Hello,

We build radio-control aircraft and turn our own motor parts. Our pilots want a long-range FPV quadcopter of the 7.5-inch class, for flying out over hills and filming. We expect to sell 3,000 a year, and it should cost us less than 300 euros to make.

It should weigh 665 g without its battery. The battery is theirs: 6S, 22.2 V, 8,000 mAh, 955 g, with an XT60 plug, held by two straps of 20 x 1.5 mm. With a lighter battery it must carry an action camera of up to 160 g. That camera's foot needs three prongs with 3.1 mm gaps and an M5 thumbscrew.

Each rotor must give 28.8 N at full throttle, in bursts of 2 s. We want at least 20 minutes of hover. No rotor may rise more than 3 mm on its arm at full throttle, or the craft won't hold steady.

The pilot steers by a forward camera. No blade may show in the middle 115 degrees of its view, and its tilt must set by hand over at least 35 degrees. Our customers have 868/915 MHz radios and analogue 5.8 GHz goggles, and both links should hold at 15 km. Lights should show where the craft is at dusk.

It goes into a case of 520 x 460 x 140 mm with propellers and antennas on. It flies in dry, dusty weather up to 45 °C and lands on grass and gravel. A broken arm must be changed with hand tools, without soldering.

Two limits of our shop: we hold no carbon-fibre laminate, and we can't print flexible plastics.

Regards,
Product manager

---

## What 955 g of battery does to the numbers

At its target weight the craft takes off with 665 + 955 = 1,620 g, or 15.9 N. Full thrust is 4 x 28.8 = 115 N, so its load feels 115 / 1.62 = 71 m/s². The battery then presses on its deck with 0.955 x 71 = 68 N. The battery uses the whole payload, so the action camera flies only with a lighter one.

In hover each rotor lifts 4 N. Through a 190.5 mm disc that takes 30 W in theory, 120 W for four. At one third overall efficiency the battery gives about 355 W, or 16 A.

## Keeping the blades out of the picture

| Layout | Clear view at 40° tilt | Verdict |
|---|---|---|
| Square, motors 199 apart | 100° | Needs a nose 9 mm longer, with the camera further out in harm's way |
| Front and rear motors 270 apart | 129° | Rear arms 7.6 mm longer, so they bend 19% more |
| Front 270, rear 249, rows 199 apart | 129° | Chosen |

Front and rear discs pass 8.8 mm apart. The front arms point 11° ahead of sideways, the rear ones 46° behind it.

## Four arms in a sandwich

A one-piece frame wastes most of its sheet, and one broken arm scraps it. The price aim therefore decides for separate flat arms, which nest on the sheet. One front and one rear outline serve both sides, turned over. The arms are clamped between two 3 mm plates, by three M3 screws each.

The rear arm stands free for 126.3 mm and is 11.5 x 6 mm. Stress where it begins to widen is 28.8 x 124.3 / 69 = 52 MPa, about half of what phenolic laminate bears. Stiffness is the problem:

| Arm | Rise at 28.8 N | Consequence |
|---|---|---|
| 6 mm phenolic, 7.8 GPa | 28.8 x 126.3³ / (3 x 7,800 x 207) = 12 mm | Misses 3 mm |
| 10 mm phenolic | 2.6 mm | Adds 28 g on the free lengths alone |
| 6 mm carbon, 60 GPa | 28.8 x 126.3³ / (3 x 60,000 x 207) = 1.6 mm | Chosen; adds 13 g on the four whole arms |

The shop holds no carbon laminate, so the arms are bought in, ready cut to our outlines. Carbon is this stiff only along its fibres: half of them must run along each arm, and half across. The plates stay phenolic, which the shop can cut.

## Battery on top, boards between

A battery under the belly would need feet taller than itself. On top, the feet need only lift the bottom plate 5 mm. The boards get a 20 mm bay between the middle and top plates. The transmitter, which runs hot, stands behind them on the vented bottom plate.

## From magnet to propeller

The motor is an outrunner with a bought stator of 28 x 9 mm, 1,250 rpm/V, driving the propeller directly. Lifting 28.8 N takes 585 W in theory. At 22,000 rpm and 70% efficiency that is 0.36 N m. The motor gives 7.64 mN m/A x 49 A = 0.374 N m, and the controller bears 55 A a motor. The margin is thin and needs a thrust test.

Two 685 bearings carry a 5 mm shaft. Its collar lets the nut clamp bell and propeller with 1.5 kN without loading the bearings, and serrations on the bell drive the hub. The air gap is 0.25 mm. The steel flux ring, 1.3 mm thick, runs near saturation.

The propeller's trailing edge is 0.6 mm thick and its tips 1.15 mm, so that polycarbonate fills the mould. Thinner edges would be more efficient.

## 196 A through a 60 A plug

Four motors at 49 A draw 196 A. Plug and 12 AWG leads bear that for 3 s, 120 A for 8 s and 60 A for good. After a burst the flight controller trims the throttle to 60 A. The anti-spark filter needs this too: at a lasting 120 A in still air of 45 °C its MOSFETs would reach an estimated 172 °C, above their 150 °C.

## Materials and processes

At 3,000 a year, moulds suit the soft parts, since the shop can't print them. They need draft, core-outs and even walls.

| Pieces | Material | Process |
|---|---|---|
| Three plates | Phenolic laminate | Routed |
| Battery pad | Rubber | Die-cut |
| Standoffs, nose bar, tail bar | Aluminium 6061 | Turned, tapped |
| Camera cheeks | Aluminium 7075 | Milled |
| Motor bases, bells | Aluminium 7075 | Turned, milled |
| Flux rings | Free-cutting steel | Turned, broached |
| Shafts | Stainless 420 | Turned, hardened, ground |
| Propellers | PC | Moulded |
| Guards, panels, mounts, camera inserts, satellite holder | TPU | Moulded |
| Controller cover | ABS | Moulded |
| Wire covers | PVC | Extruded, sawn |
| Flight controller, filter, light boards | FR4 | Etched, assembled |

Bought: carbon arms cut to our outlines, stators, magnets, bearings, speed controller, 19 mm camera, 1.6 W transmitter, 868/915 MHz receiver, satellite module, antennas, plug and fasteners.

## Wires, assembly and a broken arm

Three 18 AWG leads run along the top of each arm under a taped cover, to the speed controller. The flight controller sits above it on silicone grommets.

Motors are built first, then the sandwich and standoffs. Guards and motors go on the arm tips. The speed controller is soldered before the flight controller covers it. Transmitter and filter, camera cage, tail, panels and top plate follow; propellers go on last.

To change an arm, take off the top plate and the stack nut. Undo the arm's three screws and the motor's four from below, and peel off the wire cover. The motor stays on its leads.

## Check against the brief

| Target | Verdict |
|---|---|
| 665 g without battery | Missed: about 720 g estimated, to be weighed, with the 13 g that carbon arms add. Before release thinner plates, which the model still lacks, must win back part, how much and at what cost in stiffness is still to be worked out; will the buyer accept the rest? |
| 28.8 N a rotor | To be tested |
| 2 s bursts | To be tested: plug and leads bear 3 s, motors and filter are untried |
| Rotor rise 3 mm | Met by calculation for the arm alone: 1.6 mm in carbon, which leaves 1.4 mm for give in the clamp and its phenolic plates, still to be measured |
| Hover 20 min | To be tested; 80% of 8 Ah at 16 A gives 24 min, or 23 min at 720 g |
| 115° clear view | Met, 129° |
| Tilt 35° | Met, 0 to 40° |
| Two 20 x 1.5 mm straps | Met: the rear one has a way of 22 x 2.5 mm; the front one has 2.4 mm above the controller's cover and 3.2 mm between top plate and side panel |
| Action camera, 160 g | Prongs fit; hold to be tested |
| Both links at 15 km | To be tested |
| Lights at dusk | Four fitted; visibility to be tested |
| Case 520 x 460 x 140 | Met: 461 x 409 x 122 |
| 45 °C | Depends on the throttle trim; to be tested |
| Dust, grass, gravel | To be tested: the bearings have only their own shields, and the windings lie open |
| Arm change without soldering | Met |
| 300 euros | Not costed; nested arms, shared outlines and bought stators serve it, bought-in carbon works against it |

One more weak spot: the satellite holder's heel clears the floor by 1 mm. The rear arms sag only about 0.2 mm under the battery, so it stays clear on a flat floor, but on grass and gravel it touches. Its sprung fork lets it give, but whether fork and module bear repeated landings is open. That must be tested before release; if they don't, the holder must sit higher.

design.py (build123d, millimetres) builds the pieces and their assembly, and ends with product, the parts list, where each made piece names the folder of its shop programs. Its other words: bodies: what moves as one, the first standing still; joins: how the copies of a body hold; joints: a tree, each at 0 in the pose drawn; holds_by: the pair that keeps a setting, or hand, or load; stops: copies that meet at the end of a range; cables: drawn only; order: each copy with the way it comes from, and how far; show: about six seconds of the product at work; carries: the load of its use; yearly: how many are made in a year; spec: the ratings, loads, sizes and flows of such a product; drives: what moves each axis; tools: tool points with their payload; balances: it walks, flies, swims or balances. Part 1 of 3:

FILE: design.py
"""7.5-inch long-range FPV quadcopter on a deadcat frame. The nose points to -y, the tail to +y."""

import math
from functools import cache

from build123d import *


# ---------------------------------------------------------------- frame
BOTTOM_Z, BOTTOM_T = 5, 3
ARM_T, MIDDLE_T, BAY_H, TOP_T, PAD_T = 6, 3, 20, 2, 2
ARM_Z = BOTTOM_Z + BOTTOM_T
MIDDLE_Z = ARM_Z + ARM_T  # the motors stand at this height too
BAY_Z = MIDDLE_Z + MIDDLE_T
TOP_Z = BAY_Z + BAY_H
DECK_Z = TOP_Z + TOP_T
M3, M2 = 3, 2
M3_CORE, M3_CLEAR, M2_CLEAR = 2.5, 3.2, 2.2
SOFT_GRIP, SOFT_PLAY = 0.3, 0.2  # across a seat in TPU that grips, and one that slides
SOFT_DRAFT, WALL_DRAFT, PIN_DRAFT = 2, 1, 0.5  # on TPU: outer faces and core-outs, thin walls, bores and slots that fit
SHUT_OFF_DRAFT = 5  # where the moulds of side panels and propellers shut steel on steel
PRESS_NUT_HOLE, PRESS_NUT_D, PRESS_NUT_H = 4.2, 5.56, 1.5  # broaching nut KF2-M3
PRESS_NUT_SHANK = 4.28  # its knurl is 4.68 across and cuts into the laminate

# Arms of the +x side: motor axis, sweep from sideways, and the side on which the tip has its horn.
FRONT = ((135, -99.5), -11, -1)
REAR = ((124.4, 99.5), 46, 1)
ARM_W, ROOT_W = 11.5, 14.7
LOBE = {FRONT: 93.5, REAR: 126.3}  # from the motor axis to where the plates begin to clamp the arm
LOBE_SCREW = 5  # further in than the lobe's end
MOTOR_PCD, SHAFT_HOLE = 19, 7  # 28-size motor foot: four M3 on a circle of 19
# Outlines are corners (x, y, radius); on an arm they are (along, across, radius) from the motor axis.
ARM_TIP = [(-14, ARM_W / 2, 6), (-6, 12, 3), (15.5, 12, 3), (20, 8.3, 1.5), (12, 2.5, 2), (12, -6, 3), (6, -12, 3), (-6, -12, 3), (-14, -ARM_W / 2, 6)]
BUTT = 0.1  # the arm roots meet on the centre line
ARM_ROOT = {
    FRONT: [(27.5, -71.1, 4), (26, -66, 4), (19, -53, 2), (11, -53, 2), (BUTT, -64, 2), (BUTT, -93, 1), (14.5, -93, 2), (17.5, -88.5, 2), (21, -84.8, 2)],
    REAR: [(26.5, -12.4, 4), (26.5, -19, 3), (19, -33, 2), (11, -33, 2), (BUTT, -22, 2), (BUTT, 3, 1), (21, 3, 2)],
}

STACK_Y, STACK_PITCH = -43, 30.5  # controller stack, 30.5 square, M3
FRONT_POST, MID_POST, REAR_POST = (10.3, -88), (10.3, -3.2), (12.7, 76)
POST_D, POST_THREAD = 5, 9
VTX_Y, VTX_PITCH = 38.2, 25  # video transmitter, 25 square, M2
SPARE_PATTERNS = [(30.5, 3), (20, M2_CLEAR)]  # other transmitters: pitch, hole

BOTTOM_TAIL = [(0, 73.5, 18), (12, 83, 1.5), (18.8, 83, 2), (18.8, 50, 2), (16, 47, 2), (16, 29, 2), (18.8, 26, 2), (18.8, 0.7, 1.7)]
BOTTOM_WAIST = [(26.5, -12.4, 4), (26.5, -19, 3), (19, -34, 6), (19, -52, 6), (26, -66, 4), (27.5, -71.1, 4)]
BOTTOM_NOSE = [(21, -84.8, 2), (17.5, -88.5, 2), (14.5, -93.5, 2)]
BOTTOM_VENTS = [
    [(4.5, 50, 1.1), (7, 50, 1.1), (12, 57.5, 1.1), (4.5, 59, 1.1)],
    [(6.5, 38.2, 1.1), (12.8, 31.5, 1.1), (12.8, 45, 1.1)],
    [(5.5, 24, 1.1), (5.5, 17.5, 1.1), (12.5, 19.5, 1.1)],
    [(3.8, 5.5, 1.1), (8, 5.5, 1.1), (8, 11, 1.1), (3.8, 11, 1.1)],
    [(5, -74, 1.1), (5, -78, 1.1), (11, -78, 2), (17.5, -73, 1.1), (15.5, -70, 1.1), (10, -74, 2)],
]
MIDDLE_TAIL = [(21.5, 3.5, 4)]
MIDDLE_WAIST = [(26.5, -12.4, 4), (26.5, -19, 3), (20.5, -34, 6), (20.5, -52, 6), (26, -66, 4), (27.5, -71.1, 4)]
MIDDLE_NOSE = [(21, -84.8, 2), (17.8, -88.5, 2), (17.8, -115.5, 1.5), (10.5, -115.5, 1.5), (8, -113, 2)]
MIDDLE_WINDOWS = [(STACK_Y, 18, 18), (-102, 10, 12)]  # y, width, length
TOP_EDGE = [(6, 78, 2), (9.5, 80.3, 2), (15.5, 80.3, 2), (18, 77.5, 2), (18.5, 62, 3), (15.5, 56, 3), (15.5, 6.5, 3), (18.8, 3, 2), (18.8, -5.5, 2), (15.5, -9.5, 3), (15.5, -96, 3), (22, -102.5, 3), (22, -127.8, 3)]
SLOT_IN, SLOT_OUT, SLOT_R, SLOT_REPEAT = 2.5, 7.8, 1.1, -85.2
SLOT_ENDS = [(63.3, 67.3, 42.7, 46.5), (41, 37.3, 23.5, 20), (14.3, 17.8, 11.7, 8.6)]  # y of the corners: inner rear, outer rear, outer front, inner front
PAD_HALF, PAD_NOTCH = 15.4, 3.5
PAD_TAIL = [(0, 77, 9), (PAD_HALF, 64.5, 3)]
PAD_NOSE = [(PAD_HALF, -75, 2), (8, -82, 3)]

# Wire covers: a hat section over three 18 AWG leads, with room for silicone wire of 2.3.
COVER_FROM = 24
COVER_L = {FRONT: 59, REAR: 91}
COVER_SECTION = [(ARM_W / 2, 0), (ARM_W / 2, 0.8), (4.5, 0.8), (4, 3.3), (-4, 3.3), (-4.5, 0.8), (-ARM_W / 2, 0.8), (-ARM_W / 2, 0), (-3.8, 0), (-3.3, 2.5), (3.3, 2.5), (3.8, 0)]

# Motor guards, which are the feet too.
GUARD_RIM = [(-14.5, 5.9, 2), (-6, 14.3, 2), (16.3, 14.3, 4), (23.6, 8.3, 2.8), (14.3, 1.4, 1), (14.3, -7, 3), (7, -14.3, 3), (-6, -14.3, 2), (-14.5, -5.9, 2)]
GUARD_SOLE = [(-5, 2.5, 1), (-2, 5.5, 1), (8, 6.5, 1), (12, 4.5, 1), (6.5, 0.5, 1), (6.5, -2.5, 1), (3, -5.5, 1), (-2, -5.5, 1), (-5, -2.5, 1)]
GUARD_KNEE, GUARD_H, GUARD_WALL_FROM, GUARD_PLAY = 6, 15, -4.6, 0.2
LIMITER_D, LIMITER_H, LIMITER_GRIP = 4.5, 3, 0.1  # a sleeve between each motor screw's head and the arm bears the clamp
GUARD_SEAT, GUARD_SQUEEZE, GUARD_BORE, GUARD_WELL = ARM_Z - LIMITER_H, 0.2, 6.2, 5.5
GUARD_CELL_AT, GUARD_CELL_D, GUARD_CELL_DEEP, HORN_CELL = 7.2, 3.8, 4, (13, 6)  # core-outs under the arm

# ---------------------------------------------------------------- motor 2809, 1250 rpm/V; heights from its foot
BASE_T, BASE_LOBE, BASE_HUB_D = 3.5, 6.4, 15.6
STATOR_D, STATOR_H, STATOR_BORE, STATOR_Z, SLOTS = 28, 9, 13, 6.3, 12
TOOTH_W, SHOE_T, SLOT_GAP, COIL_W, COIL_END = 2.2, 1, 1.5, 4.2, 1.8
GLUE = 0.04  # bond line, on the diameter
BEARING_D, BEARING_OD, BEARING_W, BEARING_RACE = 5, 11, 5, 6.9  # ball bearing 685
BEARING_Z = (3, 9.5)
TUBE_H = BEARING_Z[1] + BEARING_W
LAND_D, BEARING_PRESS, JOURNAL_PLAY, LEAD_IN = 9.6, 0.015, 0.008, 0.3  # seats N7, journal g6; the shaft slides in the inner rings
AIR_GAP, MAGNET_T, MAGNET_H, MAGNET_ARC, POLES = 0.25, 1.2, 10, 21, 14
RIB_H, GROOVE_ARC = 0.35, 21.4  # the flux ring's ribs set the pole pitch, and with its 1.3 wall carry half a pole's flux at 2 T
BELL_D, BELL_WALL, BELL_Z, BELL_TOP, BELL_EDGE = 34.6, 0.5, 5.5, 19, 3
BELL_BORE = BELL_D - 2 * BELL_WALL
RING_BORE = STATOR_D + 2 * (AIR_GAP + MAGNET_T)
SHOULDER_Z, ROOF_Z, ROOF_D, BOSS_D = 16, 17.6, 30.2, 9  # inside of the bell
SEAT_D, SEAT_Z, SPOKE_PAIRS = 13, 19.5, 5
SERRATIONS, SERRATION_DEEP = 16, 0.35  # on the seat; they bite into the propeller's hub and drive it
NARROW_WINDOW = [(14.9, 2.2, 0.9), (8.2, 4.3, 0.9), (6.9, 2.2, 0.9)]
WIDE_WINDOW = [(14.95, 0, 12), (13.8, 5.9, 0.9), (9.6, 0, 0.9), (13.8, -5.9, 0.9)]
ORING_CORD, ORING_GAP, WASHER_D, WASHER_T = 1, 0.75, 7, 0.6  # O-ring 5 x 1, squeezed 25%
SHAFT_Z = BEARING_Z[0] - ORING_GAP
COLLAR_FOOT, COLLAR_D = 6.8, 7.8  # it touches the inner ring only, and bears the propeller nut's 1.5 kN at 1.5 N m
HUB_BORE, HUB_PRESS, HUB_TOP = 5.5, 0.03, 19.4  # ground seat in a reamed bore
STUD_D, STUD_L, STUD_THREAD, STUD_HOLE, STUD_HOLE_L = 5, 15.5, 11.5, 2, 6  # M5 propeller stud
SHAFT_TOP = SEAT_Z + STUD_L
SHAFT_TAP, SHAFT_DRILL = 6.5, 8

# Propeller 7.5 x 3.7 inch, three blades.
BLADES, BLADE_PHASE = 3, -90
PROP_HUB_D, PROP_HUB_H, PROP_BORE = 13.5, 7, 5.1
BLADE_Z = 3.4
BLADE_WALL, TRAILING_EDGE, BLADE_NOSE, BLADE_TAIL = 1.1, 0.6, 0.1, 0.12  # nose and tail are shares of the chord; the section is fuller than usual, so that it fills
ROOT_BLEND, ROOT_BLEND_L = 1.4, 20  # toward the hub a blade's edges thicken by so much over this length, and the trailing one runs into the hub's rim without a notch
PROP_WALL, PROP_DRAFT, PROP_CELLS, PROP_CELL_R = 1.4, 1, 6, 0.6  # the hub is cored out from below
# radius, trailing edge, leading edge, rise from the one to the other, thickness
BLADE = [(3.5, -5.6, 5.2, 3.4, 3.3), (10, -5.6, 6, 4.8, 2.6), (17, -6.5, 7.1, 5.7, 2.4), (24, -7.2, 7.7, 6.5, 2.2), (32, -7.7, 8, 6.7, 2), (38, -7.8, 8.05, 6.1, 1.9), (44, -7.6, 7.9, 5.3, 1.8),
         (50, -7.2, 7.5, 4.5, 1.7), (56, -6.7, 7, 3.7, 1.6), (62, -6.2, 6.5, 3.1, 1.5), (68, -5.7, 5.9, 2.5, 1.4), (74, -5.2, 5.25, 2.1, 1.35), (80, -4.7, 4.6, 1.7, 1.3),
         (87, -4, 3.8, 1.3, 1.2), (91, -3.7, 3.2, 1.1, 1.15), (93.5, -3.5, 2.2, 0.9, 1.15), (95.2, -3.3, 0.2, 0.6, 1.15)]
CAMBER = 0.04
PROP_NUT_H, PROP_NUT_AF, PROP_NUT_FLANGE = 5, 8, 10.5

# ---------------------------------------------------------------- nose
CAMERA_W, CAMERA_BACK, CAMERA_FRONT, LENS_D, LENS_L, GLASS_D = 19, 6, 5, 13.5, 10, 11.6  # 19 mm micro camera, M2 in its sides
PIVOT = (-128.8, 22)
TILT, TILT_MAX = 25, 40
INSERT_T, INSERT_H, INSERT_FRONT, INSERT_BACK = 2.2, 16, 8.5, 10
KEY_W, KEY_R, KEY_H = 7, 1.7, 2.5  # the insert's key is squeezed into the cheek
WEDGE_H, WEDGE_W = 3, 10  # the camera's tilt stop
CHEEK_X = CAMERA_W / 2 + INSERT_T
CHEEK_T, LUG_T = 5.3, 9.5
CHEEK = [(-107, BAY_Z, 0.5), (-116.7, BAY_Z, 1.7), (-118.7, 13.5, 2), (-136, 10.3, 8), (-143.5, 5, 3), (-150.3, 5, 3), (-150.3, 12.5, 2), (-142.5, 15.5, 3), (-140, 27, 8), (-135.5, 35.5, 2), (-128.5, TOP_Z, 4), (-118, TOP_Z, 2), (-107, 28.5, 2)]
CHEEK_LUG = [(-127.5, 27.3, 2), (-119.8, 27.3, 2), (-119.8, TOP_Z, 0), (-127.5, TOP_Z, 0)]
CHEEK_WINDOW = [(-115.3, 20.5, 1.7), (-115.3, 31, 1.7), (-122.5, 20.5, 1.7)]
CHEEK_WAIST_Y, CHEEK_WAIST_W, CHEEK_WAIST_DEEP = -139.3, 3.6, 1.7
CAGE_TOP, CAGE_FOOT = (18.1, -123.7), (CHEEK_X + CHEEK_T / 2, -111)
CAGE_TAP, CAGE_DRILL = 6.5, 8
NOSE_BAR, NOSE_BAR_D = (-146.5, 9.2), 4.5

# Action camera mount: three prongs with 3.1 slots, radius 7.5 and an M5 cross hole.
MOUNT_T = 2.5
MOUNT_EDGE = [(4.5, -90, 1), (4.5, -83.2, 2), (15.5, -83.2, 2), (15.5, -112, 3), (21.7, -118, 3), (21.7, -127.7, 3)]
PRONG_Y, PRONG_Z, PRONG_R, PRONG_HALF, PRONG_SLOT, PRONG_PITCH, PRONG_HOLE = -120, 12, 7.5, 10, 3.1, 6.3, 5.2
PRONG_NUT_D, PRONG_NUT_AF, PRONG_NUT_H, PRONG_NUT_GRIP = 5, 8, 4, 0.2  # nut DIN 934 M5, pressed into one outer prong
THUMBSCREW_SEAT = (10.5, 2)  # sunk in the other, so that an M5 x 18 thumbscrew runs through the whole nut
RAMP = [(0, -93.5, 0.8), (5, -90, 4), (10.3, -93.5, 1), (10.3, -110, 1)]
RAMP_H, RAMP_WALL, RAMP_BLEND = 7, 2, 0.6

# ---------------------------------------------------------------- side panels: (x, distance from the stack's middle)
PANEL_IN, PANEL_OUT, PANEL_WAIST = 18.7, 20.6, 9
HOOD_Z, HOOD_ROOF = 25, 2
HOOD_LOW = [(26.5, 21.5), (15, 32.5), (11, 28.5), (11, 24.5), (PANEL_IN, 17.5), (PANEL_IN, PANEL_WAIST), (PANEL_OUT, PANEL_WAIST)]
HOOD_HIGH = [(22.5, 23), (14.5, 31), (11.2, 28.3), (11.2, 24.6), (18.8, 17.6), (18.8, PANEL_WAIST), (20.3, PANEL_WAIST)]
HOLLOW_LOW = [(24, 21.8), (15, 30.4), (12.6, 27.9), (12.6, 25.1), (21.5, 17)]
HOLLOW_HIGH = [(21.2, 22.8), (14.6, 29.2), (12.8, 27.7), (12.8, 25.2), (20.1, 18.7)]
SKIRT = [(26.5, 21.5), (25.2, 22.1), (PANEL_IN, PANEL_WAIST), (PANEL_OUT, PANEL_WAIST)]
SILL = [(PANEL_OUT, 8.5), (22.1, 7), (22.1, -7), (PANEL_OUT, -8.5)]
USB_NOTCH_W, USB_NOTCH_Z = 13, 27.7  # room for a USB-C plug
SLEEVE_D, SLEEVE_BORE, FIN_T, FIN_ROOT = 8.2, POST_D + SOFT_PLAY, 1.8, (13, 29.8)
LIGHT_AT, LIGHT_TURN = (16, 25.3), -34
LIGHT_W, LIGHT_H, LIGHT_T = 6, 10.5, 1
LIGHT_WINDOW_W, LIGHT_WINDOW_H = 5.6, 7  # in the hood's outer wall; window and door narrow upward
LIGHT_DOOR = (12, 26.4, 2.8, 6)  # the light's lead leaves the hood here: x, distance, width, height

REAR_PANEL = [(16.8, 10.3), (19, 10.8), (19, 12.5), (20.5, 15.8), (20.5, 26), (19.7, 27), (19.7, 27.8), (12.8, 28), (11.2, 27.9), (11.2, 25.1), (17.4, 24.7), (18.4, 23.9), (18.4, 16), (17, 12.5), (15, 11.8)]
VENT_W, VENT_H = 25, 20.5  # air for the transmitter
STRAP_W, STRAP_H = 22, 2.5  # way under the top plate for the rear battery strap, 20 x 1.5
PEG, PEG_L, PEG_HOLE, PEG_DEEP = (12.8, 26.5), 1.8, 2.5, 2

# ---------------------------------------------------------------- tail; plug, antenna and satellite module all lean back alike
LEAN = 50
SMA_SEAT = (100.2, 25.2)
TAIL_IN, TAIL_OUT = 12.7, 16.8
TAIL_STEPS = [(94.5, 18.8), (76, 19.7)]  # the walls thicken toward the frame: up to y, out to x
TAIL_FRONT, TAIL_STEP = 66.5, 80.6
TAIL_BAR, EAR_R = (114.8, 13.3), 4
PLUG_DOWN, PLUG_FACE, PLUG_BACK, PLUG_BLOCK = -16, 8, -6, 13  # down the slope from the antenna; out from its seat; the block's width
RIDGE, EAVE = PLUG_DOWN - PLUG_BLOCK / 2, PLUG_DOWN + PLUG_BLOCK / 2
TAIL_ROOF, TAIL_BEVEL = 1.8, (15, 6)  # the bevel begins at this x on the plug's face, and runs out so far behind it
ROOF_PANEL = (10.8, 8)  # the roof's raised middle: half its width, and how far up the slope it runs out
TAIL_DIMPLE, TAIL_DIMPLE_D = (15, 84), 1.5
TAIL_SKIN, TAIL_RIM = 2.2, 2.4  # the thick walls are cored from outside
SHELF_T, SHELF_END, SHELF_HOLES = 3, 12, 12.2
SHELF_LIP, SHELF_LIP_NOTCH = (101.2, 103.2), 3  # cross member ahead of the T antenna: from y to y, and the way for its lead
TENON_W, TENON_T, TENON_END = 6, 3, 109.8  # the satellite holder's fork grips it, and so keeps the compass's angle
XT60_W, XT60_H, XT60_L, XT60_PITCH, XT60_PIN = 16, 8.4, 16, 7.2, 3.5  # XT60 panel plug
XT60_FLANGE, XT60_HOLES, XT60_SEAT = (27, 10, 3), 20.5, 1.9
SMA_D, SMA_PITCH, SMA_AF, SMA_NUT_H, SMA_L = 6.35, 0.706, 8, 1.6, 7  # SMA, 1/4-36
SMA_FLANGE, SMA_FLANGE_HUB = (16, 5.7, 1.7), 9.5  # two-hole SMA flange, tapped M2
ANTENNA_L, ANTENNA_STEM, ANTENNA_CAP = 143.6, 3.5, (13.1, 11.3, 13)
DIPOLE_AT, DIPOLE_SPAN, DIPOLE_HUB_D, DIPOLE_THROAT = (105.3, 11.2), 148, 4, 3
GPS_AT = (128, 12.5)
GPS_W, GPS_H, GPS_CORNER = 18, 5, 3
GPS_BARB, GPS_BARB_W = [(-0.6, 0), (1.2, 0), (1.2, 0.9), (0.2, 0.9), (-0.6, 0.3)], 3  # over each cut corner of the module: outward, up
HOLDER_W, HOLDER_L, HOLDER_H, HOLDER_HEEL = 24.6, 23, 6.6, 2.5
KNUCKLE_IN, KNUCKLE_R, KNUCKLE_BORE, LIP_R, LIP_H = 4.6, 3.9, POST_D + 0.1, 4, 3
FORK_REACH, FORK_JAW = 6.5, 3  # its upper jaw lies on the shelf up to here, from the antenna

# ---------------------------------------------------------------- electronics
BOARD_T = 1.6
FC_W, FC_HOLE = 36.5, 4
FC_COVER, FC_COVER_ROOM = (22, 36, 1.2), 3.6  # a nut driver passes beside it
FC_COVER_POST, FC_COVER_POST_D = (9.7, 10.2), 2
GROMMET_D, GROMMET_H = 5.6, 7
GROMMET_Z = [BAY_Z + PRESS_NUT_H + k * GROMMET_H for k in range(3)]
ESC_Z, FC_Z = (z + (GROMMET_H - BOARD_T) / 2 for z in GROMMET_Z[:2])
ESC_EDGE = [(10, 24, 1), (11.5, 25.5, 1), (15.5, 25.5, 1), (20, 22, 1), (20, 15, 1), (18.3, 10, 1)]
ESC_MOTOR_PAD, ESC_PAD_TURN, ESC_BATTERY_PAD = (16, 22), -37, (4.6, 21)
LEAD_D, LEAD_PITCH, WIRE_D = 1.9, 2, 0.8  # 18 AWG to the motors, 28 AWG in the harnesses
VTX_W, VTX_L, VTX_H, SPACER_H, FILTER_GAP = 31.5, 37, 10, 3, 5
VTX_Z = ARM_Z + SPACER_H
FILTER_W, FILTER_T = 31, 2
FILTER_Z = VTX_Z + VTX_H + FILTER_GAP
FILTER_PAD = (5.4, 10)
# JST-SH sockets of the flight controller: ways, x, at the rear (1) or front (-1) edge, on top (1) or below (-1)
FC_LIGHT_X, FC_UNDER_X = 9.2, 8.6
LIGHTS = {"rear left light": (1, 1), "front left light": (1, -1), "rear right light": (-1, 1), "front right light": (-1, -1)}  # side, end
FC_SOCKETS = {"gps": (6, 0, 1, 1), "receiver": (4, FC_UNDER_X, 1, -1), "camera": (3, 2.8, -1, 1), "transmitter": (4, -FC_UNDER_X, 1, -1), "speed controller": (8, 0, -1, -1),
              **{name: (2, side * FC_LIGHT_X, end, 1) for name, (side, end) in LIGHTS.items()}}
LIGHT_PAD = (1.3, -3.3)
TAPE, TAPE_T = (16, 9), 1
CAPACITOR_Y, CAPACITOR_D, CAPACITOR_L, CAPACITOR_PITCH = -5.5, 10, 20, 5  # right behind the speed controller's battery pads
CAPACITOR_Z = BAY_Z + TAPE_T - 0.3 + CAPACITOR_D / 2
RECEIVER_Y, RECEIVER = 65.5, (19, 12, 3)

ON_FLOOR = (Align.CENTER, Align.CENTER, Align.MIN)
HANGING = (Align.CENTER, Align.CENTER, Align.MAX)


# ================================================================ sketches and places
def outline(corners):
    """A sketch through corners (x, y) or (x, y, radius)."""
    if sum(a[0] * b[1] - b[0] * a[1] for a, b in zip(corners, corners[1:] + corners[:1])) < 0:
        corners = corners[::-1]
    with BuildSketch() as shape:
        Polygon(*[c[:2] for c in corners], align=None)
        for radius in {c[2] for c in corners if len(c) > 2 and c[2]}:
            spots = [c[:2] for c in corners if len(c) > 2 and c[2] == radius]
            fillet([v for v in shape.vertices() if any(math.dist((v.X, v.Y), s) < 1e-4 for s in spots)], radius)
    return shape.sketch


def lean(depth, draft):
    """How far a face with so many degrees of draft moves over a depth."""
    return depth * math.tan(math.radians(draft))


def across_x(corners):
    return [(-c[0], *c[1:]) for c in corners]


def across_y(corners):
    return [(c[0], -c[1], *c[2:]) for c in corners]


def both_sides(corners):
    """A whole outline, or all places, from those on the +x side."""
    return corners + across_x([c for c in corners[::-1] if c[0]])


def both_ends(corners):
    return corners + across_y([c for c in corners[::-1] if c[1]])


def square(y, pitch):
    return both_sides([(pitch / 2, y + pitch / 2), (pitch / 2, y - pitch / 2)])


def on_arm(arm, along, across=0, *more):
    """A place on an arm of the +x side: outward from its motor, and across toward its horn."""
    (x, y), sweep, horn = arm
    c, s = math.cos(math.radians(sweep)), math.sin(math.radians(sweep))
    return (x + along * c - horn * across * s, y + along * s + horn * across * c, *more)


def lobe(arm):
    """The plates' tongue on an arm, from the tail side to the nose side."""
    end, horn = LOBE[arm], arm[2]
    return [on_arm(arm, *c) for c in both_ends([(-end - 2.3, horn * ROOT_W / 2, 2), (-end, horn * 4.5, 2)])]


def top_slots():
    slots = [[(x, y + k * SLOT_REPEAT, SLOT_R) for x, y in zip((SLOT_IN, SLOT_OUT, SLOT_OUT, SLOT_IN), ends)] for ends in SLOT_ENDS for k in (0, 1)]
    return slots + [across_x(s) for s in slots]


def leaning(y, z):
    """A plane that faces up and back, as the antenna points; its y runs down the slope."""
    return Plane((0, y, z), x_dir=(1, 0, 0), z_dir=(0, math.sin(math.radians(LEAN)), math.cos(math.radians(LEAN))))


TAIL, GPS = leaning(*SMA_SEAT), leaning(*GPS_AT)
PLUG = TAIL.location * Pos(0, PLUG_DOWN, PLUG_FACE)
LOBE_SCREWS = {arm: on_arm(arm, -LOBE[arm] - LOBE_SCREW) for arm in (FRONT, REAR)}
STACK_SCREWS, VTX_SCREWS = square(STACK_Y, STACK_PITCH), square(VTX_Y, VTX_PITCH)
SHORT_POSTS, LONG_POSTS = both_sides([FRONT_POST, MID_POST]), both_sides([REAR_POST])
PEGS = both_sides([(PEG[0], VTX_Y + end * PEG[1]) for end in (1, -1)])


def on_tail(down, out):
    """y and z of a place down the tail's slope and out from the antenna's seat."""
    return tuple(TAIL.from_local_coords((0, down, out)))[1:]


# ================================================================ frame
def make_bottom_plate():
    with BuildPart() as plate:
        with BuildSketch():
            add(outline(both_sides(BOTTOM_TAIL + lobe(REAR) + BOTTOM_WAIST + lobe(FRONT) + BOTTOM_NOSE)))
            for vent in BOTTOM_VENTS:
                add([outline(vent), outline(across_x(vent))], mode=Mode.SUBTRACT)
        extrude(amount=BOTTOM_T)
        with Locations(*both_sides(list(LOBE_SCREWS.values())), *STACK_SCREWS, *SHORT_POSTS, *LONG_POSTS):
            Hole(M3_CLEAR / 2)
        for pitch, d in [(VTX_PITCH, M2_CLEAR), *SPARE_PATTERNS]:
            with Locations(*square(VTX_Y, pitch)):
                Hole(d / 2)
        with Locations(*[(x, y, BOTTOM_T) for x, y in PEGS]):
            Hole(PEG_HOLE / 2, PEG_DEEP)
    return plate.part


def make_middle_plate():
    with BuildPart() as plate:
        with BuildSketch():
            add(outline(both_sides(MIDDLE_TAIL + lobe(REAR) + MIDDLE_WAIST + lobe(FRONT) + MIDDLE_NOSE)))
            for y, width, length in MIDDLE_WINDOWS:
                with Locations((0, y)):
                    RectangleRounded(width, length, 3, mode=Mode.SUBTRACT)
        extrude(amount=MIDDLE_T)
        with Locations(*both_sides(list(LOBE_SCREWS.values())), *STACK_SCREWS):
            Hole(PRESS_NUT_HOLE / 2)
        with Locations(*SHORT_POSTS, *both_sides([CAGE_FOOT])):
            Hole(M3_CLEAR / 2)
    return plate.part


def make_top_plate():
    with BuildPart() as plate:
        with BuildSketch():
            add(outline(both_sides(TOP_EDGE)))
            add([outline(slot) for slot in top_slots()], mode=Mode.SUBTRACT)
        extrude(amount=TOP_T)
        with Locations(*SHORT_POSTS, *LONG_POSTS, *both_sides([CAGE_TOP])):
            Hole(M3_CLEAR / 2)
        with Locations(*PEGS):
            Hole(PEG_HOLE / 2)
    return plate.part


def pad_edge():
    x, y = MID_POST
    notch = [(PAD_HALF, PAD_NOTCH + 3.7, 1), (PAD_HALF - 3.7, PAD_NOTCH, 1), (x - PAD_NOTCH, PAD_NOTCH, PAD_NOTCH - 0.1)]
    return both_sides(PAD_TAIL + [(u, y + v, r) for u, v, r in both_ends(notch)] + PAD_NOSE)


def make_battery_pad():
    with BuildPart() as pad:
        with BuildSketch():
            add(outline(pad_edge()))
            add([outline(slot) for slot in top_slots()], mode=Mode.SUBTRACT)
        extrude(amount=PAD_T)
    return pad.part


def arm_blank(arm, post, stack_screw):
    """An arm of the +x side; turned over, it serves on the other side."""
    flare = [(2 - LOBE[arm], -ARM_W / 2, 6), (-2.3 - LOBE[arm], -ROOT_W / 2, 4)]
    with BuildPart() as blank:
        extrude(outline([on_arm(arm, *c) for c in ARM_TIP + flare] + ARM_ROOT[arm] + [on_arm(arm, *c) for c in across_y(flare[::-1])]), ARM_T)
        with Locations(LOBE_SCREWS[arm], post, stack_screw):
            Hole(M3_CLEAR / 2)
        with Locations(arm[0]):
            Hole(SHAFT_HOLE / 2)
            with PolarLocations(MOTOR_PCD / 2, 4, arm[1] + 45):
                Hole(M3_CLEAR / 2)
    return blank.part


def make_front_arm():
    return arm_blank(FRONT, FRONT_POST, STACK_SCREWS[1])


def make_rear_arm():
    return arm_blank(REAR, MID_POST, STACK_SCREWS[0])


def standoff(d, length):
    """A round bar, drilled through and tapped M3 from both ends."""
    with BuildPart() as bar:
        Cylinder(d / 2, length, align=ON_FLOOR)
        chamfer(bar.edges().filter_by(GeomType.CIRCLE), 0.2)
        Hole(M3_CORE / 2)
        with Locations((0, 0, POST_THREAD / 2), (0, 0, length - POST_THREAD / 2)):
            Cylinder(M3 / 2, POST_THREAD, mode=Mode.SUBTRACT)
    return bar.part


def make_standoff():
    return standoff(POST_D, BAY_H)


def make_rear_standoff():
    return standoff(POST_D, TOP_Z - ARM_Z)


def make_nose_bar():
    return standoff(NOSE_BAR_D, 2 * CHEEK_X)


def make_tail_bar():
    return standoff(POST_D, 2 * TAIL_IN)


def wire_cover(arm):
    with BuildPart() as cover:
        extrude(Plane.YZ * outline(COVER_SECTION), COVER_L[arm])
    return cover.part


def make_front_wire_cover():
    return wire_cover(FRONT)


def make_rear_wire_cover():
    return wire_cover(REAR)


def guard_cores():
    """The well under the motor's shaft, four cells between the screws, and one under the horn."""
    with BuildPart() as cores:
        with BuildSketch(Plane.XY.offset(ARM_Z)):
            Circle(SHAFT_HOLE / 2)
        extrude(amount=-GUARD_WELL, taper=SOFT_DRAFT)
        with BuildSketch(Plane.XY.offset(ARM_Z)):
            with Locations(*PolarLocations(GUARD_CELL_AT, 4), HORN_CELL):
                Circle(GUARD_CELL_D / 2)
        extrude(amount=-GUARD_CELL_DEEP, taper=SOFT_DRAFT)
    return cores.part


@cache
def make_guard():
    rim, seat = Plane.XY.offset(GUARD_KNEE) * outline(GUARD_RIM), GUARD_SEAT - GUARD_SQUEEZE
    with BuildPart() as guard:
        loft([outline(GUARD_SOLE), rim], ruled=True)
        extrude(rim, GUARD_H - GUARD_KNEE, taper=SOFT_DRAFT)
        with BuildSketch(Plane.XY.offset(ARM_Z)):  # the arm's tip lies in here
            add(outline(ARM_TIP))
            offset(amount=GUARD_PLAY)
            with Locations((GUARD_WALL_FROM, 0)):
                Rectangle(20, 40, align=(Align.MAX, Align.CENTER))
        extrude(amount=GUARD_H - ARM_Z, taper=-WALL_DRAFT, mode=Mode.SUBTRACT)
        add(guard_cores(), mode=Mode.SUBTRACT)
        with PolarLocations(MOTOR_PCD / 2, 4, 45):
            Hole((LIMITER_D - LIMITER_GRIP) / 2)
            Cone(GUARD_BORE / 2 + lean(seat, SOFT_DRAFT), GUARD_BORE / 2, seat, align=ON_FLOOR, mode=Mode.SUBTRACT)
    return guard.part


def mirrored(piece, plane):
    with BuildPart() as other:
        add(piece)
        mirror(about=plane, mode=Mode.REPLACE)
    return other.part


def make_mirrored_guard():
    return mirrored(make_guard(), Plane.XZ)


# ================================================================ motor and propeller
def revolved(profile):
    """A half section (radius, z), to be revolved about z."""
    return Plane.XZ * outline(profile)


def base_profile():
    seat, land, tube, rim = (BEARING_OD - BEARING_PRESS) / 2, LAND_D / 2, (STATOR_BORE - GLUE) / 2, (MOTOR_PCD + BASE_LOBE) / 2
    outside = [(rim, 0), (rim, BASE_T), (BASE_HUB_D / 2, BASE_T), (BASE_HUB_D / 2, STATOR_Z), (tube, STATOR_Z), (tube, TUBE_H - LEAD_IN), (tube - LEAD_IN, TUBE_H)]
    bore = [(seat + LEAD_IN, TUBE_H), (seat, TUBE_H - LEAD_IN), (seat, BEARING_Z[1]), (land, BEARING_Z[1]), (land, BEARING_Z[0] + BEARING_W), (seat, BEARING_Z[0] + BEARING_W), (seat, LEAD_IN), (seat + LEAD_IN, 0)]
    return outside + bore


def base_foot():
    with BuildSketch() as foot:
        Circle(BASE_HUB_D / 2 + 0.3)
        for turn in (45, -45):
            SlotCenterToCenter(MOTOR_PCD, BASE_LOBE - 0.2, rotation=turn)
        fillet([v for v in foot.vertices() if abs(math.hypot(v.X, v.Y) - BASE_HUB_D / 2 - 0.3) < 0.01 and abs(v.Y) > 0.01], 1.7)
    return foot.sketch


def make_motor_base():
    with BuildPart() as base:
        revolve(revolved(base_profile()), Axis.Z)
        extrude(base_foot(), TUBE_H, mode=Mode.INTERSECT)  # the leads pass between the four lobes
        with PolarLocations(MOTOR_PCD / 2, 4, 45):
            Cylinder(M3 / 2, BASE_T, align=ON_FLOOR, mode=Mode.SUBTRACT)
    return base.part


def bell_profile():
    r, bore, hub = BELL_D / 2, BELL_BORE / 2, HUB_BORE / 2
    outside = [(r, BELL_Z), (r, BELL_TOP, BELL_EDGE), (SEAT_D / 2 + 0.5, BELL_TOP), (SEAT_D / 2, SEAT_Z), (hub, SEAT_Z)]
    return outside + [(hub, SHOULDER_Z + LEAD_IN), (hub + LEAD_IN, SHOULDER_Z), (bore, SHOULDER_Z), (bore, BELL_Z + LEAD_IN), (bore + LEAD_IN, BELL_Z)]


def make_bell():
    with BuildPart() as bell:
        revolve(revolved(bell_profile()), Axis.Z)
        with BuildSketch(Plane.XY.offset(SHOULDER_Z)):  # room for the windings
            Circle(ROOF_D / 2)
            Circle(BOSS_D / 2, mode=Mode.SUBTRACT)
        extrude(amount=ROOF_Z - SHOULDER_Z, mode=Mode.SUBTRACT)
        with BuildSketch(Plane.XY.offset(ROOF_Z)):
            with PolarLocations(0, SPOKE_PAIRS):
                add(outline(both_ends(NARROW_WINDOW)))
            with PolarLocations(0, SPOKE_PAIRS, 180 / SPOKE_PAIRS):
                add(outline(WIDE_WINDOW))
        extrude(amount=SEAT_Z - ROOF_Z, mode=Mode.SUBTRACT)
        with BuildPart(mode=Mode.SUBTRACT):
            with PolarLocations(0, SERRATIONS):
                with Locations((1 + HUB_BORE / 4, 0, SEAT_Z)):
                    Box(SEAT_D / 2, *[SERRATION_DEEP * math.sqrt(2)] * 2, rotation=(45, 0, 0), align=(Align.MIN, Align.CENTER, Align.CENTER))
    return bell.part


def ring_grooves():
    """The flux ring's bore: a groove for each magnet, with ribs between them."""
    floor = (RING_BORE + GLUE) / 2
    with BuildSketch() as bore:
        with PolarLocations(0, POLES):
            Polygon((0, 0), *both_ends([(RING_BORE, lean(RING_BORE, GROOVE_ARC / 2))]), align=None)
        Circle(floor, mode=Mode.INTERSECT)
        Circle(RING_BORE / 2 - RIB_H)
    return bore.sketch


def make_flux_ring():
    outer, inner = (BELL_BORE - GLUE) / 2, RING_BORE / 2 - RIB_H
    with BuildPart() as ring:
        revolve(revolved([(inner, BELL_Z), (outer, BELL_Z), (outer, SHOULDER_Z - LEAD_IN), (outer - LEAD_IN, SHOULDER_Z), (inner, SHOULDER_Z)]), Axis.Z)
        extrude(ring_grooves(), SHOULDER_Z, dir=(0, 0, 1), mode=Mode.SUBTRACT)
    return ring.part


def shaft_profile():
    journal, collar, hub, stud = (BEARING_D - JOURNAL_PLAY) / 2, COLLAR_D / 2, (HUB_BORE + HUB_PRESS) / 2, STUD_D / 2
    return [(journal - LEAD_IN, SHAFT_Z), (journal, SHAFT_Z + LEAD_IN), (journal, TUBE_H), (COLLAR_FOOT / 2, TUBE_H), (collar, TUBE_H + LEAD_IN), (collar, SHOULDER_Z), (hub, SHOULDER_Z),
            (hub, HUB_TOP - LEAD_IN), (stud, HUB_TOP), (stud, SHAFT_TOP - 0.5), (stud - 0.5, SHAFT_TOP)]


def make_shaft():
    with BuildPart() as shaft:
        revolve(revolved([(0, SHAFT_Z), *shaft_profile(), (0, SHAFT_TOP)]), Axis.Z)
        with Locations((0, 0, SHAFT_Z)):
            Cylinder(M3 / 2, SHAFT_TAP, align=ON_FLOOR, mode=Mode.SUBTRACT)
            Cylinder(M3_CORE / 2, SHAFT_DRILL, align=ON_FLOOR, mode=Mode.SUBTRACT)
        with Locations((0, 0, SHAFT_TOP)):
            Cylinder(STUD_HOLE / 2, STUD_HOLE_L, align=HANGING, mode=Mode.SUBTRACT)
    return shaft.part


def make_magnet():
    inner, outer = RING_BORE / 2 - MAGNET_T, RING_BORE / 2
    with BuildPart() as magnet:
        section = revolved([(inner, 0), (outer, 0), (outer, MAGNET_H), (inner, MAGNET_H)])
        revolve(Rot(0, 0, -MAGNET_ARC / 2) * section, Axis.Z, MAGNET_ARC)
        with Locations((inner, 0, 0)):
            Box(0.6, 0.6, MAGNET_H, align=ON_FLOOR, mode=Mode.SUBTRACT)  # the central slot
    return magnet.part


def make_stator_core():
    with BuildPart() as core:
        with BuildSketch():
            Circle(STATOR_D / 2)
            Circle(STATOR_D / 2 - SHOE_T, mode=Mode.SUBTRACT)
            with PolarLocations(STATOR_D / 2, SLOTS, 180 / SLOTS):
                Rectangle(4 * SHOE_T, SLOT_GAP, mode=Mode.SUBTRACT)
            with PolarLocations(0, SLOTS):
                Rectangle(STATOR_D / 2 - SHOE_T / 2, TOOTH_W, align=(Align.MIN, Align.CENTER))
            Circle(BASE_HUB_D / 2)
            Circle(STATOR_BORE / 2, mode=Mode.SUBTRACT)
        extrude(amount=STATOR_H)
    return core.part


def make_windings():
    start, end = BASE_HUB_D / 2 + 0.5, STATOR_D / 2 - SHOE_T - 0.3
    with BuildPart() as coil:
        with BuildSketch(Plane((start, 0, STATOR_H / 2), x_dir=(0, 1, 0), z_dir=(1, 0, 0))):
            RectangleRounded(COIL_W, STATOR_H + 2 * COIL_END, COIL_END)
            Rectangle(TOOTH_W, STATOR_H, mode=Mode.SUBTRACT)
        extrude(amount=end - start)
    with BuildPart() as windings:
        with PolarLocations(0, SLOTS):
            add(coil.part)
        with BuildSketch(Plane.XY.offset(-1.2)):  # the wires that cross from coil to coil
            Circle(start + 1.2)
            Circle(start + 0.4, mode=Mode.SUBTRACT)
        extrude(amount=0.8)
    return windings.part


def ring(bore, d, height):
    with BuildPart() as piece:
        Cylinder(d / 2, height, align=ON_FLOOR)
        Hole(bore / 2)
    return piece.part


def make_bearing_inner_ring():
    return ring(BEARING_D, BEARING_RACE, BEARING_W)


def make_bearing_outer_ring():
    with BuildPart() as outer:
        Cylinder(BEARING_OD / 2, BEARING_W, align=ON_FLOOR)
        Hole(BEARING_RACE / 2 + 0.05)
        with Locations((0, 0, 0), (0, 0, BEARING_W)):
            Cylinder(LAND_D / 2, 0.6, mode=Mode.SUBTRACT)  # the shields lie back from the faces
    return outer.part


def make_o_ring():
    with BuildPart() as seal:
        Torus((BEARING_D + ORING_CORD) / 2, ORING_CORD / 2)
    return seal.part


def make_shaft_washer():
    return ring(M3_CLEAR, WASHER_D, WASHER_T)


def camber_line(station, share):
    """The middle of a blade's section, at a share of the chord from the trailing edge."""
    radius, trail, lead, rise, _ = station
    return Vector(radius, trail + (lead - trail) * share, BLADE_Z + rise * (share - 0.5) + 4 * CAMBER * (lead - trail) * (share * (1 - share) - 1 / 8))


def blade_section(station):
    """An aerofoil on the camber line: the least wall, with an elliptical nose and a tapered tail, and on it the rest of the thickness in NACA four-digit form."""
    wall = BLADE_WALL + ROOT_BLEND * max(0, 1 - (station[0] - BLADE[0][0]) / ROOT_BLEND_L) ** 2

    def half(back):
        nose, tail = max(0, 1 - back / BLADE_NOSE), max(0, 1 - (1 - back) / BLADE_TAIL)
        form = 2.969 * math.sqrt(back) - 1.26 * back - 3.516 * back**2 + 2.843 * back**3 - 1.036 * back**4
        return (wall * math.sqrt(1 - nose**2) - (BLADE_WALL - TRAILING_EDGE) * tail**2 + (station[4] - wall) * form) / 2

    backs = [0, 0.015, 0.06, 0.14, 0.27, 0.43, 0.6, 0.74, 0.85, 0.93, 1]
    upper, lower = ([camber_line(station, 1 - back) + Vector(0, 0, side * half(back)) for back in backs] for side in (1, -1))
    skins = [Edge.make_spline(points, parameters=list(range(len(backs)))) for points in (upper, lower)]
    return Face(Wire([*skins, Edge.make_line(lower[-1], upper[-1])]))


def hub_cores():
    """The hub's bore, and the cells between its two walls."""
    with BuildPart() as cell:
        with BuildSketch() as cells:
            Circle(PROP_HUB_D / 2 - PROP_WALL)
            Circle(PROP_BORE / 2 + PROP_WALL, mode=Mode.SUBTRACT)
            with PolarLocations(PROP_HUB_D / 3, PROP_CELLS):
                Rectangle(PROP_HUB_D / 3, 1, mode=Mode.SUBTRACT)
            fillet(cells.vertices(), PROP_CELL_R)
        extrude(cells.faces().sort_by(Axis.Y)[-1], PROP_HUB_H - PROP_WALL, dir=(0, 0, 1))
        draft(cell.faces() - cell.faces().filter_by(Plane.XY), Plane.XY, PROP_DRAFT)
    with BuildPart() as cores:
        with PolarLocations(0, PROP_CELLS):
            add(cell.part)
        Cone(PROP_BORE / 2 + 0.04, PROP_BORE / 2 - 0.03, PROP_HUB_H, align=ON_FLOOR)
    return cores.part


@cache
def make_propeller_ccw():
    radius, slope = PROP_HUB_D / 2, math.tan(math.radians(PROP_DRAFT))
    hub = [(0, 0), (radius - slope * BLADE_Z, 0), (radius, BLADE_Z), (radius - slope * (PROP_HUB_H - BLADE_Z), PROP_HUB_H), (0, PROP_HUB_H)]
    with BuildPart() as blade:
        loft([blade_section(station) for station in BLADE])
    with BuildPart() as propeller:
        revolve(Rot(0, 0, 180 / BLADES) * revolved(hub), Axis.Z)
        with PolarLocations(0, BLADES):
            add(blade.part)
        add(hub_cores(), mode=Mode.SUBTRACT)
    return propeller.part


def make_propeller_cw():
    return mirrored(make_propeller_ccw(), Plane.XZ)


def make_propeller_nut():
    with BuildPart() as nut:
        Cylinder(PROP_NUT_FLANGE / 2, 0.9, align=ON_FLOOR)
        with BuildSketch():
            RegularPolygon(PROP_NUT_AF / 2, 6, major_radius=False)
        extrude(amount=PROP_NUT_H - 1)
        Cylinder(PROP_NUT_AF / 2 - 0.3, PROP_NUT_H, align=ON_FLOOR)  # the crown holds the nylon ring
        fillet(nut.edges().group_by(Axis.Z)[-1], 0.6)
        Hole(STUD_D / 2)
    return nut.part


# ================================================================ nose
@cache
def make_cheek():
    inside = Plane.YZ.offset(CHEEK_X)
    with BuildPart() as cheek:
        extrude(inside * outline(CHEEK), CHEEK_T)
        extrude(inside * outline(CHEEK_LUG), LUG_T)
        with BuildSketch(inside):
            with Locations(PIVOT):
                RectangleRounded(KEY_W, KEY_W, KEY_R, rotation=-TILT_MAX / 2)
            with Locations(NOSE_BAR):
                Circle(M3_CLEAR / 2)
            add(outline(CHEEK_WINDOW))
        extrude(amount=LUG_T, mode=Mode.SUBTRACT)
        face, half = CHEEK_X + CHEEK_T, CHEEK_WAIST_W / 2
        waist = both_ends([(face - CHEEK_WAIST_DEEP, half), (face, half + CHEEK_WAIST_DEEP)])
        extrude(outline([(x, CHEEK_WAIST_Y + y) for x, y in waist]), TOP_Z, mode=Mode.SUBTRACT)
        for place, align in (((*CAGE_TOP, TOP_Z), HANGING), ((*CAGE_FOOT, BAY_Z), ON_FLOOR)):
            with Locations(place):
                Cylinder(M3 / 2, CAGE_TAP, align=align, mode=Mode.SUBTRACT)
                Cylinder(M3_CORE / 2, CAGE_DRILL, align=align, mode=Mode.SUBTRACT)
    return cheek.part


def make_mirrored_cheek():
    return mirrored(make_cheek(), Plane.YZ)


def make_camera_insert():
    """The camera's back meets one flank of the wedge when level, and the other at full tilt."""
    slope = math.radians(TILT_MAX / 2)
    apex = CAMERA_BACK / math.cos(slope)
    with BuildPart() as insert:
        extrude(outline(both_ends([(-INSERT_FRONT, INSERT_H / 2, 3), (INSERT_BACK, INSERT_H / 2, 3)])), INSERT_T)
        with BuildSketch(Plane.XY.offset(INSERT_T)):
            RectangleRounded(KEY_W + SOFT_GRIP, KEY_W + SOFT_GRIP, KEY_R + SOFT_GRIP / 2)
        extrude(amount=KEY_H)
        chamfer(insert.edges().group_by(Axis.Z)[-1], LEAD_IN)
        extrude(outline(both_ends([(apex, 0), (apex + WEDGE_W / 2 * math.tan(slope), WEDGE_W / 2), (INSERT_BACK, WEDGE_W / 2)])), -WEDGE_H)
        Hole(M2_CLEAR / 2)
    return insert.part


def make_camera():
    """It looks along z, and its pivot is the x axis."""
    front, lens = CAMERA_FRONT, LENS_D / 2
    with BuildPart() as camera:
        with BuildSketch(Plane.XY.offset(-CAMERA_BACK)):
            RectangleRounded(CAMERA_W, CAMERA_W, 1.5)
        extrude(amount=CAMERA_BACK + front)
        chamfer(camera.edges().group_by(Axis.Z)[-1], 0.8)
        barrel = [(0, 0), (7.6, 0), (7, 3), (6, 3), (6, 5.5), (lens, 5.5), (lens, LENS_L - 1), (lens - 0.5, LENS_L), (GLASS_D / 2, LENS_L), (GLASS_D / 2, LENS_L - 1), (0, LENS_L - 1)]
        revolve(revolved([(r, front + z) for r, z in barrel]), Axis.Z)
        with Locations((0, 5, -CAMERA_BACK)):
            Box(6, 3, 4, mode=Mode.SUBTRACT)  # socket for its three-way plug
        with Locations((CAMERA_W / 2, 0), (-CAMERA_W / 2, 0)):
            Cylinder(M2 / 2, 9, rotation=(0, 90, 0), mode=Mode.SUBTRACT)
    return camera.part


def make_lens_glass():
    with BuildPart() as glass:
        with BuildSketch(Plane.XZ):
            with BuildLine():
                Polyline((0, 1.8), (0, 0), (GLASS_D / 2, 0), (GLASS_D / 2, 0.7))
                RadiusArc((GLASS_D / 2, 0.7), (0, 1.8), -16)
            make_face()
        revolve(axis=Axis.Z)
    return glass.part


def ramp_hollow():
    """The ramp is cored from below"""
    with BuildPart() as hollow:
        with BuildSketch():
            with Locations((0, (RAMP[0][1] + RAMP[-1][1]) / 2)):
                RectangleRounded(2 * (RAMP[-1][0] - RAMP_WALL), RAMP[0][1] - RAMP[-1][1] - 2 * RAMP_WALL, 1)
        extrude(amount=RAMP_H - RAMP_WALL, taper=SOFT_DRAFT)
    return hollow.part

def make_action_camera_mount():
    top, floor, heel = PRONG_Z + PRONG_R + 1, MOUNT_T + 1.5, RAMP[-1][1] + 2
    with BuildPart() as prongs:
        with BuildSketch(Plane.YZ):
            with Locations((PRONG_Y, PRONG_Z)):
                Circle(PRONG_R)
            add(outline([(PRONG_Y - PRONG_R - 0.1, MOUNT_T), (heel, MOUNT_T), (heel, RAMP_H - 1), (PRONG_Y + PRONG_R, PRONG_Z), (PRONG_Y - PRONG_R, PRONG_Z)]))
        extrude(amount=PRONG_HALF, both=True)
        extrude(Plane.XZ * outline(both_sides([(PRONG_HALF, MOUNT_T), (PRONG_HALF - lean(top - MOUNT_T, WALL_DRAFT), top)])), 2 * PRONG_Y, both=True, mode=Mode.INTERSECT)
    with BuildPart() as mount:
        extrude(Plane.XY.offset(MOUNT_T) * outline(both_sides(RAMP)), RAMP_H - MOUNT_T)
        draft(mount.faces() - mount.faces().filter_by(Plane.XY), Plane.XY.offset(MOUNT_T), SOFT_DRAFT)
        fillet(mount.edges().group_by(Axis.Z)[-1], RAMP_BLEND)
        extrude(outline(both_sides(MOUNT_EDGE)), MOUNT_T)
        add(prongs.part)
        with BuildSketch(Plane.XY.offset(floor)):
            with Locations((PRONG_PITCH / 2, PRONG_Y), (-PRONG_PITCH / 2, PRONG_Y)):
                Rectangle(PRONG_SLOT, 2 * PRONG_R + 5)
        extrude(amount=top - floor, taper=-PIN_DRAFT, mode=Mode.SUBTRACT)
        add([ramp_hollow(), prong_bolt_room()], mode=Mode.SUBTRACT)
        with Locations(*both_sides([FRONT_POST, CAGE_TOP])):
            Hole(M3_CLEAR / 2)
    return mount.part


def prong_bolt_room(past=0):
    """The thumbscrew's hole, with the nut's pocket on the -x side and the screw's seat on the other."""
    seat_d, seat_deep = THUMBSCREW_SEAT
    with BuildPart() as room:
        with Locations((0, PRONG_Y, PRONG_Z)):
            Cylinder(PRONG_HOLE / 2, 2 * PRONG_HALF, rotation=(0, 90, 0))
        with BuildSketch(Plane.YZ.offset(PRONG_NUT_H - PRONG_HALF)):
            with Locations((PRONG_Y, PRONG_Z)):
                RegularPolygon((PRONG_NUT_AF - PRONG_NUT_GRIP) / 2, 6, major_radius=False)
        extrude(amount=-PRONG_NUT_H - past)
        with BuildSketch(Plane.YZ.offset(PRONG_HALF - seat_deep)):
            with Locations((PRONG_Y, PRONG_Z)):
                Circle(seat_d / 2)
        extrude(amount=seat_deep + past)
    return room.part


def make_prong_nut():
    return nut(PRONG_NUT_D, PRONG_NUT_AF, PRONG_NUT_H)


# ================================================================ side panels
def hood_hollow(end):
    """The room under the rear (end = 1) or front (-1) hood, with the light's window and the door for its lead."""
    x, away, width, height = LIGHT_DOOR
    with BuildPart() as room:
        loft([Plane.XY.offset(z) * outline([(u, STACK_Y + end * v) for u, v in edge]) for z, edge in ((HOOD_Z, HOLLOW_LOW), (TOP_Z - HOOD_ROOF, HOLLOW_HIGH))], ruled=True)
        with BuildSketch(Plane.XY.offset(HOOD_Z)):
            with Locations((x, STACK_Y + end * away)):
                Rectangle(4, width)
        extrude(amount=height, taper=SHUT_OFF_DRAFT)
        with BuildSketch(Plane(light_place(1, end) * Pos(0, HOOD_Z - TOP_Z + LIGHT_H / 2, LIGHT_T) * Rot(-90, 0, 0))):
            Rectangle(LIGHT_WINDOW_W, 6, align=(Align.CENTER, Align.MAX))
        extrude(amount=LIGHT_WINDOW_H, taper=SHUT_OFF_DRAFT)
    return room.part


def light_place(side, end):
    """A light board stands in a hood's roof, its face outward."""
    turn = math.radians(LIGHT_TURN)
    outward = (-side * math.sin(turn), end * math.cos(turn), 0)
    return Plane((side * LIGHT_AT[0], STACK_Y + end * LIGHT_AT[1], TOP_Z - LIGHT_H / 2), x_dir=Vector(0, 0, 1).cross(Vector(outward)), z_dir=outward).location


def sleeve_pin(post):
    """The bore of a side panel's sleeve; it widens downward, to find its standoff."""
    height = TOP_Z - HOOD_Z
    return Solid.make_cone(SLEEVE_BORE / 2 + lean(height, WALL_DRAFT), SLEEVE_BORE / 2, height, Plane((*post, HOOD_Z)))


@cache
def make_side_panel():
    def plan(corners, end=1):
        return outline([(x, STACK_Y + end * away) for x, away in corners])

    hood, top = Plane.XY.offset(HOOD_Z), Plane.XY.offset(TOP_Z)
    skirt = [*SKIRT[2::-1], SKIRT[3], *SILL[:2]]
    with BuildPart() as panel:
        extrude(hood * plan(both_ends(skirt)), BAY_Z - HOOD_Z, taper=WALL_DRAFT)
        loft([hood * plan(both_ends(HOOD_LOW[-2:])), top * plan(both_ends(HOOD_HIGH[-2:]))], ruled=True)
        extrude(hood * plan([(PANEL_IN + 1, SILL[0][1]), *SILL, (PANEL_IN + 1, SILL[-1][1])]), USB_NOTCH_Z - HOOD_Z)
        for end, post in ((1, MID_POST), (-1, FRONT_POST)):
            loft([hood * plan(HOOD_LOW, end), top * plan(HOOD_HIGH, end)], ruled=True)
            root = Vector(FIN_ROOT[0], STACK_Y + end * FIN_ROOT[1])
            with BuildSketch(hood):
                SlotCenterPoint((root + Vector(post)) / 2, root, FIN_T)
            extrude(amount=TOP_Z - HOOD_Z, taper=WALL_DRAFT)
            with Locations((*post, HOOD_Z)):
                Cone(SLEEVE_D / 2, SLEEVE_D / 2 - lean(TOP_Z - HOOD_Z, WALL_DRAFT), TOP_Z - HOOD_Z, align=ON_FLOOR)
            add([hood_hollow(end), sleeve_pin(post)], mode=Mode.SUBTRACT)
            with Locations(light_place(1, end) * Pos(0, 0, SOFT_PLAY / 2)):
                Box(LIGHT_W + 2 * SOFT_PLAY, LIGHT_H, LIGHT_T + SOFT_PLAY, mode=Mode.SUBTRACT)
        with BuildSketch(Plane.XY.offset(USB_NOTCH_Z)):
            with Locations((PANEL_OUT, STACK_Y)):
                Rectangle(6, USB_NOTCH_W)
        extrude(amount=TOP_Z - USB_NOTCH_Z, taper=-SOFT_DRAFT, mode=Mode.SUBTRACT)
    return panel.part


def make_mirrored_side_panel():
    return mirrored(make_side_panel(), Plane.YZ)


def make_rear_panel():
    height = TOP_Z - ARM_Z
    with BuildPart() as panel:
        extrude(outline(both_ends(REAR_PANEL)), height)
        with Locations((TAIL_OUT, 0)):
            Box(10, VENT_W, VENT_H, align=ON_FLOOR, mode=Mode.SUBTRACT)
        with Locations((TAIL_OUT, 0, height)):
            Box(10, STRAP_W, STRAP_H, align=HANGING, mode=Mode.SUBTRACT)
        with Locations(*[(x, y, height / 2) for x, y in both_ends([PEG])]):
            Cylinder((PEG_HOLE - SOFT_PLAY) / 2, height + 2 * PEG_L)
        chamfer(panel.edges().group_by(Axis.Z)[0] + panel.edges().group_by(Axis.Z)[-1], LEAD_IN)
    return panel.part


# ================================================================ tail
def xt60_section(play=0):
    w, h = XT60_W / 2 + play, XT60_H / 2 + play
    return outline(both_ends([(w, h), (2.5 - w, h), (-w, h - 2.5)]))


def tail_sockets():
    """The rooms of the XT60 plug and the SMA jack, and the screw holes beside them."""
    length, width, deep = XT60_FLANGE
    with BuildPart() as rooms:
        extrude(PLUG * Pos(0, 0, PLUG_BACK - PLUG_FACE) * xt60_section(0.05), PLUG_FACE - PLUG_BACK, taper=-PIN_DRAFT)
        with Locations(PLUG):
            with GridLocations(XT60_HOLES, 0, 2, 1):
                Cylinder(M2_CLEAR / 2, PLUG_FACE - PLUG_BACK, align=HANGING)
        with BuildSketch(Plane(PLUG)):
            RectangleRounded(length + 0.2, width + 0.2, 3)
        extrude(amount=-deep)
        with Locations(TAIL.location):
            Cylinder(SMA_D / 2 + 0.1, SHELF_T, align=HANGING)
            with GridLocations(SHELF_HOLES, 0, 2, 1):
                Cylinder(M2_CLEAR / 2, SHELF_T, align=HANGING)
    return rooms.part


def tail_cross_holes():
    """Screw holes of the tail bar, and the clip of the T antenna, which is open below."""
    with BuildSketch() as holes:
        with Locations(TAIL_BAR):
            Circle(M3_CLEAR / 2)
        with Locations(DIPOLE_AT):
            Circle((DIPOLE_HUB_D - SOFT_GRIP) / 2)
            Rectangle(DIPOLE_THROAT, 6, align=(Align.CENTER, Align.MAX))
    return holes.sketch


def on_slope(y, out):
    """The height at y of a plane that lies along the tail's slope, so far out from the antenna's seat."""
    start, z = on_tail(0, out)
    return z - lean(y - start, LEAN)


def on_roof(y, under=0):
    """The height at y of the roof that rises from the top plate to the plug's block."""
    ridge, z = on_tail(RIDGE + under, PLUG_FACE)
    return z - lean(ridge - y, 90 - LEAN)


TAIL_SOLE, TENON_Z = TAIL_BAR[1] - EAR_R, DIPOLE_AT[1] + DIPOLE_HUB_D / 2 + 0.1
SHELF_TIP = on_tail(SHELF_END, 0)


def tail_wall():
    y, z = TAIL_BAR
    roof = [on_tail(-3.5, PLUG_FACE), on_tail(RIDGE, PLUG_FACE), (TAIL_STEP, on_roof(TAIL_STEP)), (TAIL_STEP, TOP_Z), (TAIL_FRONT, TOP_Z)]
    with BuildSketch() as wall:
        add(outline([(TAIL_FRONT, ARM_Z), (86, ARM_Z), (90, TAIL_SOLE), (y, TAIL_SOLE), (y, z + EAR_R), (107.3, z + EAR_R, 2), *roof]))
        with Locations(TAIL_BAR):
            Circle(EAR_R)
    return wall.sketch


def tail_underside():
    """The room between the walls under the roof, the plug's block and the shelf. The walls close in on the plug's nuts, which so can't turn."""
    lip, above = SHELF_LIP[0], TOP_Z + 1
    roof = [(REAR_POST[1], above), (REAR_POST[1], TOP_Z - TAIL_ROOF), (TAIL_STEP - 0.5, TOP_Z - TAIL_ROOF)]
    block = [on_tail(RIDGE + TAIL_ROOF, PLUG_BACK), on_tail(EAVE, PLUG_BACK), on_tail(EAVE, -SHELF_T), (lip - lean(10, SOFT_DRAFT), on_slope(lip - lean(10, SOFT_DRAFT), -SHELF_T))]
    with BuildPart() as room:
        extrude(Plane.YZ * outline([(TAIL_FRONT, 0), (TAIL_FRONT, above), *roof, *block, (lip, TAIL_SOLE), (lip, 0)]), TAIL_OUT, both=True)
        walls = both_sides([(TAIL_IN - lean(z - TAIL_SOLE, WALL_DRAFT), z) for z in (0, above)])
        extrude(Plane.XZ * outline(walls), 2 * TAIL_BAR[0], both=True, mode=Mode.INTERSECT)
        with Locations((0, lip, 0)):
            Box(SHELF_LIP_NOTCH, 2 * (SHELF_LIP[1] - lip), TENON_Z, align=ON_FLOOR)
    return room.part


def tail_fork_room():
    """The room between the ears, over the shelf, and round the T antenna."""
    lip, end = SHELF_LIP[1], TAIL_BAR[0] + 2 * EAR_R
    return outline([(lip, 0), (lip, TENON_Z), (SHELF_TIP[0], TENON_Z), SHELF_TIP, on_tail(EAVE, 0), on_tail(EAVE, 2 * PLUG_FACE), (end, TOP_Z), (end, 0)])
